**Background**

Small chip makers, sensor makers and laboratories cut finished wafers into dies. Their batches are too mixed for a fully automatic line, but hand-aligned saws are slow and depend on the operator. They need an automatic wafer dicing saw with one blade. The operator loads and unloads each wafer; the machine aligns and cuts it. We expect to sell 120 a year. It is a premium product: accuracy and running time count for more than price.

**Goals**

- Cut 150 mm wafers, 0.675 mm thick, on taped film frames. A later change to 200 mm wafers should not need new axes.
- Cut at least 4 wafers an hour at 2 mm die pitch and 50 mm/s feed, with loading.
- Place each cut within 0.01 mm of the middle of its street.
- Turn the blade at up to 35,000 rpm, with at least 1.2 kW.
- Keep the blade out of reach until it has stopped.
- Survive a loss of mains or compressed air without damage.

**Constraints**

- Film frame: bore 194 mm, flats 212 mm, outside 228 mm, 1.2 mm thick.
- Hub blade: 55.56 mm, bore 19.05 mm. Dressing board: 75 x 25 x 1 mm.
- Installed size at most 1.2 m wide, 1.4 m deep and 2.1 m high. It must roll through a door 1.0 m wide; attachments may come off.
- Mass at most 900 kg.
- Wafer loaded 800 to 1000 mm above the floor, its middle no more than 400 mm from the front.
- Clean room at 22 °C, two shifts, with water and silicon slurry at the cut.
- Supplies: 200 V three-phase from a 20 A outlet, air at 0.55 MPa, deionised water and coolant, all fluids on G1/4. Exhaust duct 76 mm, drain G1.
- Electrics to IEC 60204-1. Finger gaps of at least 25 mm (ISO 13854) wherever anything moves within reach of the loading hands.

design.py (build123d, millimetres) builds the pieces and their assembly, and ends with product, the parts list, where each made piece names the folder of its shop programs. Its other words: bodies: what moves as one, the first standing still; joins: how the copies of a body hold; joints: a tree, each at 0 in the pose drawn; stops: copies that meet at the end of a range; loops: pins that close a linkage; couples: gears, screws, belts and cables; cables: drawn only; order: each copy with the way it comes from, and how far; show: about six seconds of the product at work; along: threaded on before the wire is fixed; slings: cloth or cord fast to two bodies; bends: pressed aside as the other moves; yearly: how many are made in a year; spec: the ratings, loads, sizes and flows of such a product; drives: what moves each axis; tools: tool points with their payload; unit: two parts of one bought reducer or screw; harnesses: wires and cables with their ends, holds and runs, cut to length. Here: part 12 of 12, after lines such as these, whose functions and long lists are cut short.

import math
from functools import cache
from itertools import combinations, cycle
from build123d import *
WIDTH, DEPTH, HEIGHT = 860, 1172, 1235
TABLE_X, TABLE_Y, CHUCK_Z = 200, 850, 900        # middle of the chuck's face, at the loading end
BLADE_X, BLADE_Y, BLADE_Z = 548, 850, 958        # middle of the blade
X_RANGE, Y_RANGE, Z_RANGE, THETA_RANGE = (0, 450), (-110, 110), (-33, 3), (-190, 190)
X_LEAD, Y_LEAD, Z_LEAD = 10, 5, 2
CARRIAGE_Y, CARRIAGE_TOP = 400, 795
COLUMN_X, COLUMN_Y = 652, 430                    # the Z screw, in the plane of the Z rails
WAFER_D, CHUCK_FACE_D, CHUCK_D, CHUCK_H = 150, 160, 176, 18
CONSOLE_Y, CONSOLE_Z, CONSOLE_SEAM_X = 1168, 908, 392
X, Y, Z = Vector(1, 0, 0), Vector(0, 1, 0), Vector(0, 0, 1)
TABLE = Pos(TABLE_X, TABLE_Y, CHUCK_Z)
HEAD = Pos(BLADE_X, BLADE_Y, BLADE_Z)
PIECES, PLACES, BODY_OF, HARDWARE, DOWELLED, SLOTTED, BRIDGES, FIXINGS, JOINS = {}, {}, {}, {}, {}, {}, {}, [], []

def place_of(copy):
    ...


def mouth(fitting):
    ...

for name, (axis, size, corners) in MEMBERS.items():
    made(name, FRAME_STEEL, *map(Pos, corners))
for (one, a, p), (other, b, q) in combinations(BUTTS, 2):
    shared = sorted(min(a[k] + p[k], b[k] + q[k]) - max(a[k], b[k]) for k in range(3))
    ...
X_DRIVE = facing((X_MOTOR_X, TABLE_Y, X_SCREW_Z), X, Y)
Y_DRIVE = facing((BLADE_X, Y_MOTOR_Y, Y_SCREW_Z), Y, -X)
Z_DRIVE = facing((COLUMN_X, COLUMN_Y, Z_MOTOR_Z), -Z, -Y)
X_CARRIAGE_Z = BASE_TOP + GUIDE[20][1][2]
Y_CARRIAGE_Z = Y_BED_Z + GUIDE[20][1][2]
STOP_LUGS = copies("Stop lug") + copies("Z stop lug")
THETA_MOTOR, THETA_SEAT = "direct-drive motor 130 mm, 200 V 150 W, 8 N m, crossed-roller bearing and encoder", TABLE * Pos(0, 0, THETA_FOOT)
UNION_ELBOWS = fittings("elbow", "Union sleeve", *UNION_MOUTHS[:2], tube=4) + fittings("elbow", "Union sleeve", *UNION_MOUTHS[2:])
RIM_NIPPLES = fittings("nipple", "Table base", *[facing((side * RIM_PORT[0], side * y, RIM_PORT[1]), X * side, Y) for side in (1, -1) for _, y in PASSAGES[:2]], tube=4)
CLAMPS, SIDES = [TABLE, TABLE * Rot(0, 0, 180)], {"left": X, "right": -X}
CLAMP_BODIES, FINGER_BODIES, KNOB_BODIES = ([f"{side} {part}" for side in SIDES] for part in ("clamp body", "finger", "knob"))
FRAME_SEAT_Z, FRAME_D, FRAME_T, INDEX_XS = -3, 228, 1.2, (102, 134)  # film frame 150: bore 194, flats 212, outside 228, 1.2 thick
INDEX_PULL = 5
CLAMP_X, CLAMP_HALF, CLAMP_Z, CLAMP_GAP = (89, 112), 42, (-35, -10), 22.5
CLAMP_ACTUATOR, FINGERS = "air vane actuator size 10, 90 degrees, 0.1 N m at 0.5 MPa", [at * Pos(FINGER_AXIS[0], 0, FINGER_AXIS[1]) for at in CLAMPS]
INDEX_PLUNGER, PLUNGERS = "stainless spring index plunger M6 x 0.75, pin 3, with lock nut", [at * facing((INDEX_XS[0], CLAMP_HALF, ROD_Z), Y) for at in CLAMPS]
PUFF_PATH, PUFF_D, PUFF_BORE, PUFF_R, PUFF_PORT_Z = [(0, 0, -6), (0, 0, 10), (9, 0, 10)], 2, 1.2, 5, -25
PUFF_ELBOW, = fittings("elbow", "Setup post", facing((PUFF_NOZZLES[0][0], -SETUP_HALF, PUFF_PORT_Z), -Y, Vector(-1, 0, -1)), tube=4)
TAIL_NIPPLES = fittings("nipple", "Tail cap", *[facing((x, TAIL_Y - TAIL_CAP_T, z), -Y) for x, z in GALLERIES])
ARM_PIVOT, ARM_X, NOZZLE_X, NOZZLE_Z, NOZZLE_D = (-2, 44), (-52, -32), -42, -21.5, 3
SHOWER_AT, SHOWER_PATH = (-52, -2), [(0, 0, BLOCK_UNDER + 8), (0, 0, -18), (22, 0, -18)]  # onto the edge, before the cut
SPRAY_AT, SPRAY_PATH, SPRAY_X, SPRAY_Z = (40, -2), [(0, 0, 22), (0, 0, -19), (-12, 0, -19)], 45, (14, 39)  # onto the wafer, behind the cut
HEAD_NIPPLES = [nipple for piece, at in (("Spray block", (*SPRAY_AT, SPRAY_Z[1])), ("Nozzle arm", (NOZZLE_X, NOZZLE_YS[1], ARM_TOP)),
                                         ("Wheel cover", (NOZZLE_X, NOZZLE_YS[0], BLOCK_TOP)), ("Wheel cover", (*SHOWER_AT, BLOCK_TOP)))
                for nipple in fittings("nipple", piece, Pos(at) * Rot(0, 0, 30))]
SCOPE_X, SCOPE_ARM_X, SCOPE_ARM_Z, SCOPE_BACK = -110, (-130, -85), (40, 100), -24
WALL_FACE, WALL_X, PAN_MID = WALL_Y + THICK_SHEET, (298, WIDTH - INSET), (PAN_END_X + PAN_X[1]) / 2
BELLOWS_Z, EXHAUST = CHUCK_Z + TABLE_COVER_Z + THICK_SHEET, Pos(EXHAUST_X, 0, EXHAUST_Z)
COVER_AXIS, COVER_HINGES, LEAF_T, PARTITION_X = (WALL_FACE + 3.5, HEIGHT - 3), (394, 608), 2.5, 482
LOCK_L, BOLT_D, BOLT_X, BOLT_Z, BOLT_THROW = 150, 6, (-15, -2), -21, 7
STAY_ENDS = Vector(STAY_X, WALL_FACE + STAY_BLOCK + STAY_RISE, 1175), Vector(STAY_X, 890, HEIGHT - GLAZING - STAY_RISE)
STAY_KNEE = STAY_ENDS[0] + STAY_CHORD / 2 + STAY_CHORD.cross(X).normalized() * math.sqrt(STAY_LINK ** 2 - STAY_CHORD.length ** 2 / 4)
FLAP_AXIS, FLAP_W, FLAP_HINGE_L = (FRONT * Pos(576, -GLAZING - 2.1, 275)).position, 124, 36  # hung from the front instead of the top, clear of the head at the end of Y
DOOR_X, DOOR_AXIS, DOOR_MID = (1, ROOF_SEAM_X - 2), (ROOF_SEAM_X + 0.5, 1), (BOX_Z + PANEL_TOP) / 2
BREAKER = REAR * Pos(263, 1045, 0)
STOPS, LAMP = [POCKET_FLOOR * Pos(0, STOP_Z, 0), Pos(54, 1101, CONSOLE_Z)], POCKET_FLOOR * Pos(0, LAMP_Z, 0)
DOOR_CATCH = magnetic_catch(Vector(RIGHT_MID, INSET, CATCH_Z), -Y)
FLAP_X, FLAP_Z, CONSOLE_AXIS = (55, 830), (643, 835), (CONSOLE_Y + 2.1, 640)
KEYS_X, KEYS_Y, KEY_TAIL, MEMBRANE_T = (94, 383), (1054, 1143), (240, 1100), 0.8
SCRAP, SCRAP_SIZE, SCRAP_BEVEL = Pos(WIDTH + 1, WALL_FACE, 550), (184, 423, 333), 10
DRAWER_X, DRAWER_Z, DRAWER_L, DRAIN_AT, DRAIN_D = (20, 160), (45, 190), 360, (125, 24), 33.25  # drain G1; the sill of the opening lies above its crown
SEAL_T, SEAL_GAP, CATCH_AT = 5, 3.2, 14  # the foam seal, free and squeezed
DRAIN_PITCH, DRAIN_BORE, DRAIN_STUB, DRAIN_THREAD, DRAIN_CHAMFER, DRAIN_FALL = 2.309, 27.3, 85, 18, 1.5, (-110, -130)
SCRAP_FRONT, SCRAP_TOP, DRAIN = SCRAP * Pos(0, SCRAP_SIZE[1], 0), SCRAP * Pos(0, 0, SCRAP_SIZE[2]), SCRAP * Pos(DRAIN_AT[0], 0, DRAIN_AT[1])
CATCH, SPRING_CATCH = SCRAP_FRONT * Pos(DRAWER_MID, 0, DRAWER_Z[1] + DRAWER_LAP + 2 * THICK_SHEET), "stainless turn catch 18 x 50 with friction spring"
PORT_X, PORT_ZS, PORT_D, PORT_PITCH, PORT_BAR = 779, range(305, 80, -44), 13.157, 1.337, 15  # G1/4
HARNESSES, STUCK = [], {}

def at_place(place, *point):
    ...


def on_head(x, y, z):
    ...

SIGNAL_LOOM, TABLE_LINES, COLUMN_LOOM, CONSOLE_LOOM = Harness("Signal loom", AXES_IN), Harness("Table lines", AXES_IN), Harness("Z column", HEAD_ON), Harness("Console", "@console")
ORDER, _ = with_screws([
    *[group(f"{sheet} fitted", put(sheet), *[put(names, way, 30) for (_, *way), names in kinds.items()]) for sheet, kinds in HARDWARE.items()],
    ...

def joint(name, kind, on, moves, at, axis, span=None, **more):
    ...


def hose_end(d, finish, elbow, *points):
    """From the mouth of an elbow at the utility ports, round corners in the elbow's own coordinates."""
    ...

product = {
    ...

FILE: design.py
    "pieces": PIECES,
    "bodies": {body: [copy for copy, own in BODY_OF.items() if own == body] for body in dict.fromkeys(BODY_OF.values())},
    "joins": JOINS,
    "joints": [
        joint("x axis", "slide", "frame", "x slide", (TABLE_X, TABLE_Y, X_CARRIAGE_Z), X, X_RANGE),  # with the clamps slid out for frame 200 the controller loads at 15, which keeps the finger gap
        joint("theta", "hinge", "x slide", "table", THETA_SEAT * Pos(0, 0, 90), Z, THETA_RANGE),
        joint("y axis", "slide", "frame", "y slide", (BLADE_X, CARRIAGE_Y, Y_CARRIAGE_Z), Y, Y_RANGE),
        joint("z axis", "slide", "y slide", "z slide", (COLUMN_X, COLUMN_Y, BLADE_Z), Z, Z_RANGE),
        joint("spindle", "hinge", "z slide", "spindle", HEAD, Y),
        joint("x screw", "hinge", "frame", "x screw", X_DRIVE, X),
        joint("y screw", "hinge", "frame", "y screw", Y_DRIVE, Y),
        joint("z screw", "hinge", "y slide", "z screw", Z_DRIVE, Z),
        *[one for k, (side, out) in enumerate(SIDES.items()) for one in (
            joint(f"{side} slide", "slide", "table", CLAMP_BODIES[k], FINGERS[k], out, (CHUCK_D / 2 - CLAMP_X[0], INDEX_XS[1] - INDEX_XS[0]),
                  after={f"{side} plunger": INDEX_PULL}, holds_by=[f"Index knob-{k + 1}", f"Index rod-{k + 1}"]),
            joint(f"{side} plunger", "slide", CLAMP_BODIES[k], KNOB_BODIES[k], PLUNGERS[k], Z.cross(out), (0, INDEX_PULL)),
            joint(f"{side} clamp", "hinge", CLAMP_BODIES[k], FINGER_BODIES[k], FINGERS[k], Z.cross(out), (0, 90)))],
        joint("shutter", "slide", "frame", "shutter", (BLADE_X, WALL_FACE, BLADE_Z), Z, Z_RANGE),
        joint("nozzle arm", "hinge", "z slide", "nozzle arm", on_head(ARM_X[1], *ARM_PIVOT), X, (0, 90), holds_by=["Wave washer-1", "Nozzle arm-1"]),
        joint("cover", "hinge", "frame", "cover", (COVER_HINGES[0], *COVER_AXIS), X, (0, 101), holds_by=["Cover hinge-1", "Cover leaf-1"]),
        joint("guard lock", "slide", "frame", "lock bolt", place_of("Lock bolt-1") * Pos(sum(BOLT_X) / 2, 0, BOLT_Z), X, (0, BOLT_THROW)),
        joint("stay", "hinge", "frame", "lower stay", STAY_ENDS[0], X),
        joint("stay knee", "hinge", "lower stay", "upper stay", STAY_KNEE, X),
        joint("flap", "hinge", "cover", "flap", FLAP_AXIS, X, slack=True),
        joint("breaker door", "hinge", "frame", "breaker door", (*DOOR_AXIS, DOOR_MID), Z, (0, 100), after={"breaker": -90}, holds_by=[DOOR_CATCH, "Breaker door-1"]),
        joint("breaker", "hinge", "frame", "breaker knob", BREAKER, Y, (-90, 0)),
        joint("rear stop", "slide", "breaker door", "rear button", STOPS[0], Y, (0, 4)),  # both stop buttons latch, and are turned to let go
        joint("front stop", "slide", "frame", "front button", STOPS[1], -Z, (0, 4)),
        joint("console door", "hinge", "frame", "console door", (sum(FLAP_X) / 2, *CONSOLE_AXIS), -X, (0, 90), holds_by=["Console hinge-1", "Console leaf-1"]),
        joint("key cover", "slide", "frame", "key cover", (*KEY_TAIL, CONSOLE_Z), (Y + Z).normalized(), (0, 250), loose=True),  # lifts off towards the operator
        joint("drawer", "slide", "frame", "drawer", SCRAP_FRONT, Y, (0, DRAWER_L), comes_out=True, after={"catch": 90}),
        joint("catch", "hinge", "frame", "catch", CATCH * Pos(0, 5, CATCH_AT), Y, (0, 90), holds_by=["Drawer catch-1", "Catch hook-1"]),
        joint("lid", "slide", "frame", "lid", SCRAP_TOP, Z, (0, 60), loose=True),
    ],
    "stops": [{"joint": f"{axis} axis", "at": end, "between": [STOP_LUGS[k], f"Buffer-{2 * k + i + 1}"]}
              for k, (axis, span) in enumerate((("x", X_RANGE), ("y", Y_RANGE), ("z", Z_RANGE))) for i, end in enumerate(span)]
    + [{"joint": "nozzle arm", "at": 90, "between": ["Nozzle arm-1", "Stop pin-1"]}],
    "loops": [{"between": ["upper stay", "cover"], "at": list(STAY_ENDS[1]), "axis": list(X)},
              {"between": ["shutter", "z slide"], "type": "slot", "at": [BLADE_X, WALL_FACE + 5, BLADE_Z], "axis": list(X), "along": list(Y)}],  # the spindle slides in the shutter's collar
    "couples": [{"follows": f"{axis.lower()} screw", "drive": f"{axis.lower()} axis", "ratio": -360 / lead, "between": [f"{axis} screw-1", f"{axis} nut-1"], "unit": True}
                for axis, lead in (("X", X_LEAD), ("Y", Y_LEAD), ("Z", Z_LEAD))],
    "bends": [["Wiper-1", "Spindle housing-1"]],
    "slings": [["Right bellows-1", "frame", "x slide"], ["Left bellows-1", "frame", "x slide"]],  # pleated, and never taut within the stroke
    # Thrust is 2 pi x 0.9 x torque / lead: the servo at 1.27 N m, the steppers at half their holding torque
    # The spindle gives its rated torque up to 30000 rpm, and 1.5 kW from there to 40000
    "drives": [
        {"joint": "x axis", "by": ["X motor-1", "X motor shaft-1"], "rated": 700, "peak": 2100, "speed": 450, "brake": False},
        {"joint": "y axis", "by": ["Y motor-1", "Y motor shaft-1"], "rated": 1100, "peak": 2200, "speed": 200, "brake": False},
        {"joint": "z axis", "by": ["Z motor-1", "Z motor shaft-1"], "rated": 1150, "peak": 2300, "speed": 50, "brake": True},
        {"joint": "theta", "by": ["Theta motor-1", "Theta rotor-1"], "rated": 8, "peak": 24, "speed": 180, "brake": False},
        {"joint": "spindle", "by": ["Spindle stator-1", "Spindle rotor-1"], "rated": 0.48, "peak": 0.7, "speed": 240000, "brake": False},
        {"joint": "left clamp", "by": ["Clamp actuator-1", "Clamp vane-1"], "rated": 0.1, "peak": 0.1, "speed": 300, "brake": False},
        {"joint": "right clamp", "by": ["Clamp actuator-2", "Clamp vane-2"], "rated": 0.1, "peak": 0.1, "speed": 300, "brake": False},
        {"joint": "guard lock", "by": ["Interlock switch-1", "Lock bolt-1"], "rated": 3, "peak": 3, "speed": 100, "brake": False},
    ],
    "tools": [{"on": "Porous plate-1", "at": list(TABLE.position), "payload_kg": 1},
              {"on": "Hub blade-1", "at": list(HEAD.position), "payload_kg": 0.05}],
    # Supplies. Mains 200 V three-phase 12 A: cord, Breaker (20 A), Line filter, Terminal strip. 100 V 10 A: Transformer, between both Control protectors. 24 V 12 A, 12 V and 5 V: Power supply.
    # Behind both Contactors and a Drive protector each: Spindle inverter (spindle, 1.5 kW) with its Braking resistor; Servo drive-1 (X, 400 W) and -2 (theta, 150 W), Stepper drive-1 (Y) and -2 (Z).
    # On 100 V: Power supply, Controller, Monitor, Cabinet fan. On 12 V, from the Controller's vision card: Camera and Vertical light. The Power lamp is on the Transformer's 200 V terminals.
    # On 24 V, through the Terminal strip's fuse of 4 A and the Interface board's of 3 A: Drive fans, Valve island, Water valve, Z brake, tower, ring light and all sensors.
    # On 24 V, through the Terminal strip's fuse of 2 A: Safety relay, Standstill monitor, both Contactors' coils and the guard lock. 0 V is earthed at terminal 18.
    # Both Stop switches and the Interlock switch have two channels each at the Safety relay. It bids the Controller stop at once, and the inverter brakes the spindle's 2.6 kJ in 4 s;
    # after 6 s it drops both Contactors, and with them the Z brake. A Contactor that welds keeps it from starting again.
    # A spring keeps the cover locked, also without power. Its solenoid is fed only when both Contactors are out and the Standstill monitor finds the spindle at rest.
    # The Pressure switches for air lie ahead of the Air receiver's non-return valve: a loss of air starts the same stop at once.
    # Earth runs from the Earth bar to a stud each on breaker plate, door and shelf; from the Terminal strip to frame, pan and base; and as a core to every drive, motor and unit on 100 V.
    # Toothed washers bond the panels. Each screen is earthed at its drive or at the Controller.
    "harnesses": [harness.listing() for harness in HARNESSES],
    "cables": [
        # hose ends at the utility ports, folded shut or looped to the next port
        hose_end(18, "#2c4460 rubber", "Elbow fitting-2", (-185, 0, 27), (-185, -26, 27), (-95, -22, 27), (-50, PORT_ZS.step, 27), (-30, PORT_ZS.step, 27)),
        hose_end(14, "#c4ccd8 plastic", "Elbow fitting-1", (-125, 0, 27), (-125, 0, 43), (-10, 8, 47)),
        hose_end(12, "#8c9080 plastic", "Air elbow-1", (-115, -8, 27), (-115, 6, 27), (-35, 17, 27)),
    ],
    "order": ORDER,
    "show": [
        {"move": {"left clamp": 80, "right clamp": 80, "cover": 90, "flap": -90}, "seconds": 1},
        {"move": {"left clamp": 0, "right clamp": 0, "cover": 0, "flap": 0}, "seconds": 0.8},
        {"move": {"guard lock": BOLT_THROW, "x axis": BLADE_X + SCOPE_X - TABLE_X, "theta": 4, "y axis": -40}, "seconds": 0.8},
        {"move": {"z axis": -30, "theta": 0, "spindle": 720}, "seconds": 0.4},
        {"move": {"x axis": 435, "spindle": 2880}, "seconds": 1.2, "steady": True},
        {"move": {"z axis": 0, "spindle": 3240}, "seconds": 0.3},
        {"move": {"x axis": 255, "y axis": 40, "theta": 90, "spindle": 4320}, "seconds": 0.8},
        {"move": {"z axis": -30, "spindle": 4680}, "seconds": 0.3},
        {"move": {"x axis": 435, "spindle": 6840}, "seconds": 1.2, "steady": True},
        {"move": {"z axis": 0, "spindle": 7200}, "seconds": 0.3},
        {"move": {"x axis": 0, "y axis": 0, "theta": 0}, "seconds": 0.9},
        {"move": {"guard lock": 0}, "seconds": 0.1},
    ],
    "spec": {
        "grams": 750000,
        "size": [WIDTH + 1 + SCRAP_SIZE[0], None, 1850], "wafer": WAFER_D, "rpm": 40000, "volts": 200, "watts": 4000, "bar": 5.5,
        "mates": [["Blade mount-1", "blade spindle", list(HEAD.position), list(Y)], ["Chuck body-1", "wafer chuck 150", list(TABLE.position), list(Z)],
                  ["Port bar-1", "G1/4"]],
        "flows": [{"of": "water", "bar": 0, "in": at_place(DRAIN, 0, -2, 0), "out": at_place(DRAIN, 0, DRAIN_FALL[0], DRAIN_FALL[1] - 70), "bore": 25},
                  {"of": "air", "bar": 0, "in": at_place(EXHAUST, 0, WALL_FACE, 0), "out": at_place(EXHAUST, 0, -40, 0), "bore": 60},
                  {"of": "water", "bar": 3, "in": at_place(mouth(TAIL_NIPPLES[0]), 0, 0, -2), "out": at_place(mouth(TAIL_NIPPLES[2]), 0, 0, -2), "bore": 1.5},
                  *[{"of": "air", "bar": 5, "in": at_place(mouth(elbow), 0, 0, -2), "out": at_place(mouth(nipple), 0, 0, -2), "bore": 1} for elbow, nipple in zip(UNION_ELBOWS, RIM_NIPPLES[:2])],
                  {"of": "air", "bar": 5, "in": at_place(mouth(PUFF_ELBOW), 0, 0, -2), "out": at_place(place_of("Puff nozzle-1") * Pos(-X), *PUFF_PATH[-1]), "bore": 1},
                  *[{"of": "water", "bar": 3, "in": at_place(mouth(nipple), 0, 0, -2), "out": at_place(place_of(nozzle) * Pos(back), *path[-1]), "bore": 1.5}
                    for nipple, nozzle, path, back in ((HEAD_NIPPLES[0], "Spray nozzle-1", SPRAY_PATH, X), (HEAD_NIPPLES[3], "Shower nozzle-1", SHOWER_PATH, -X))]],
    },
}
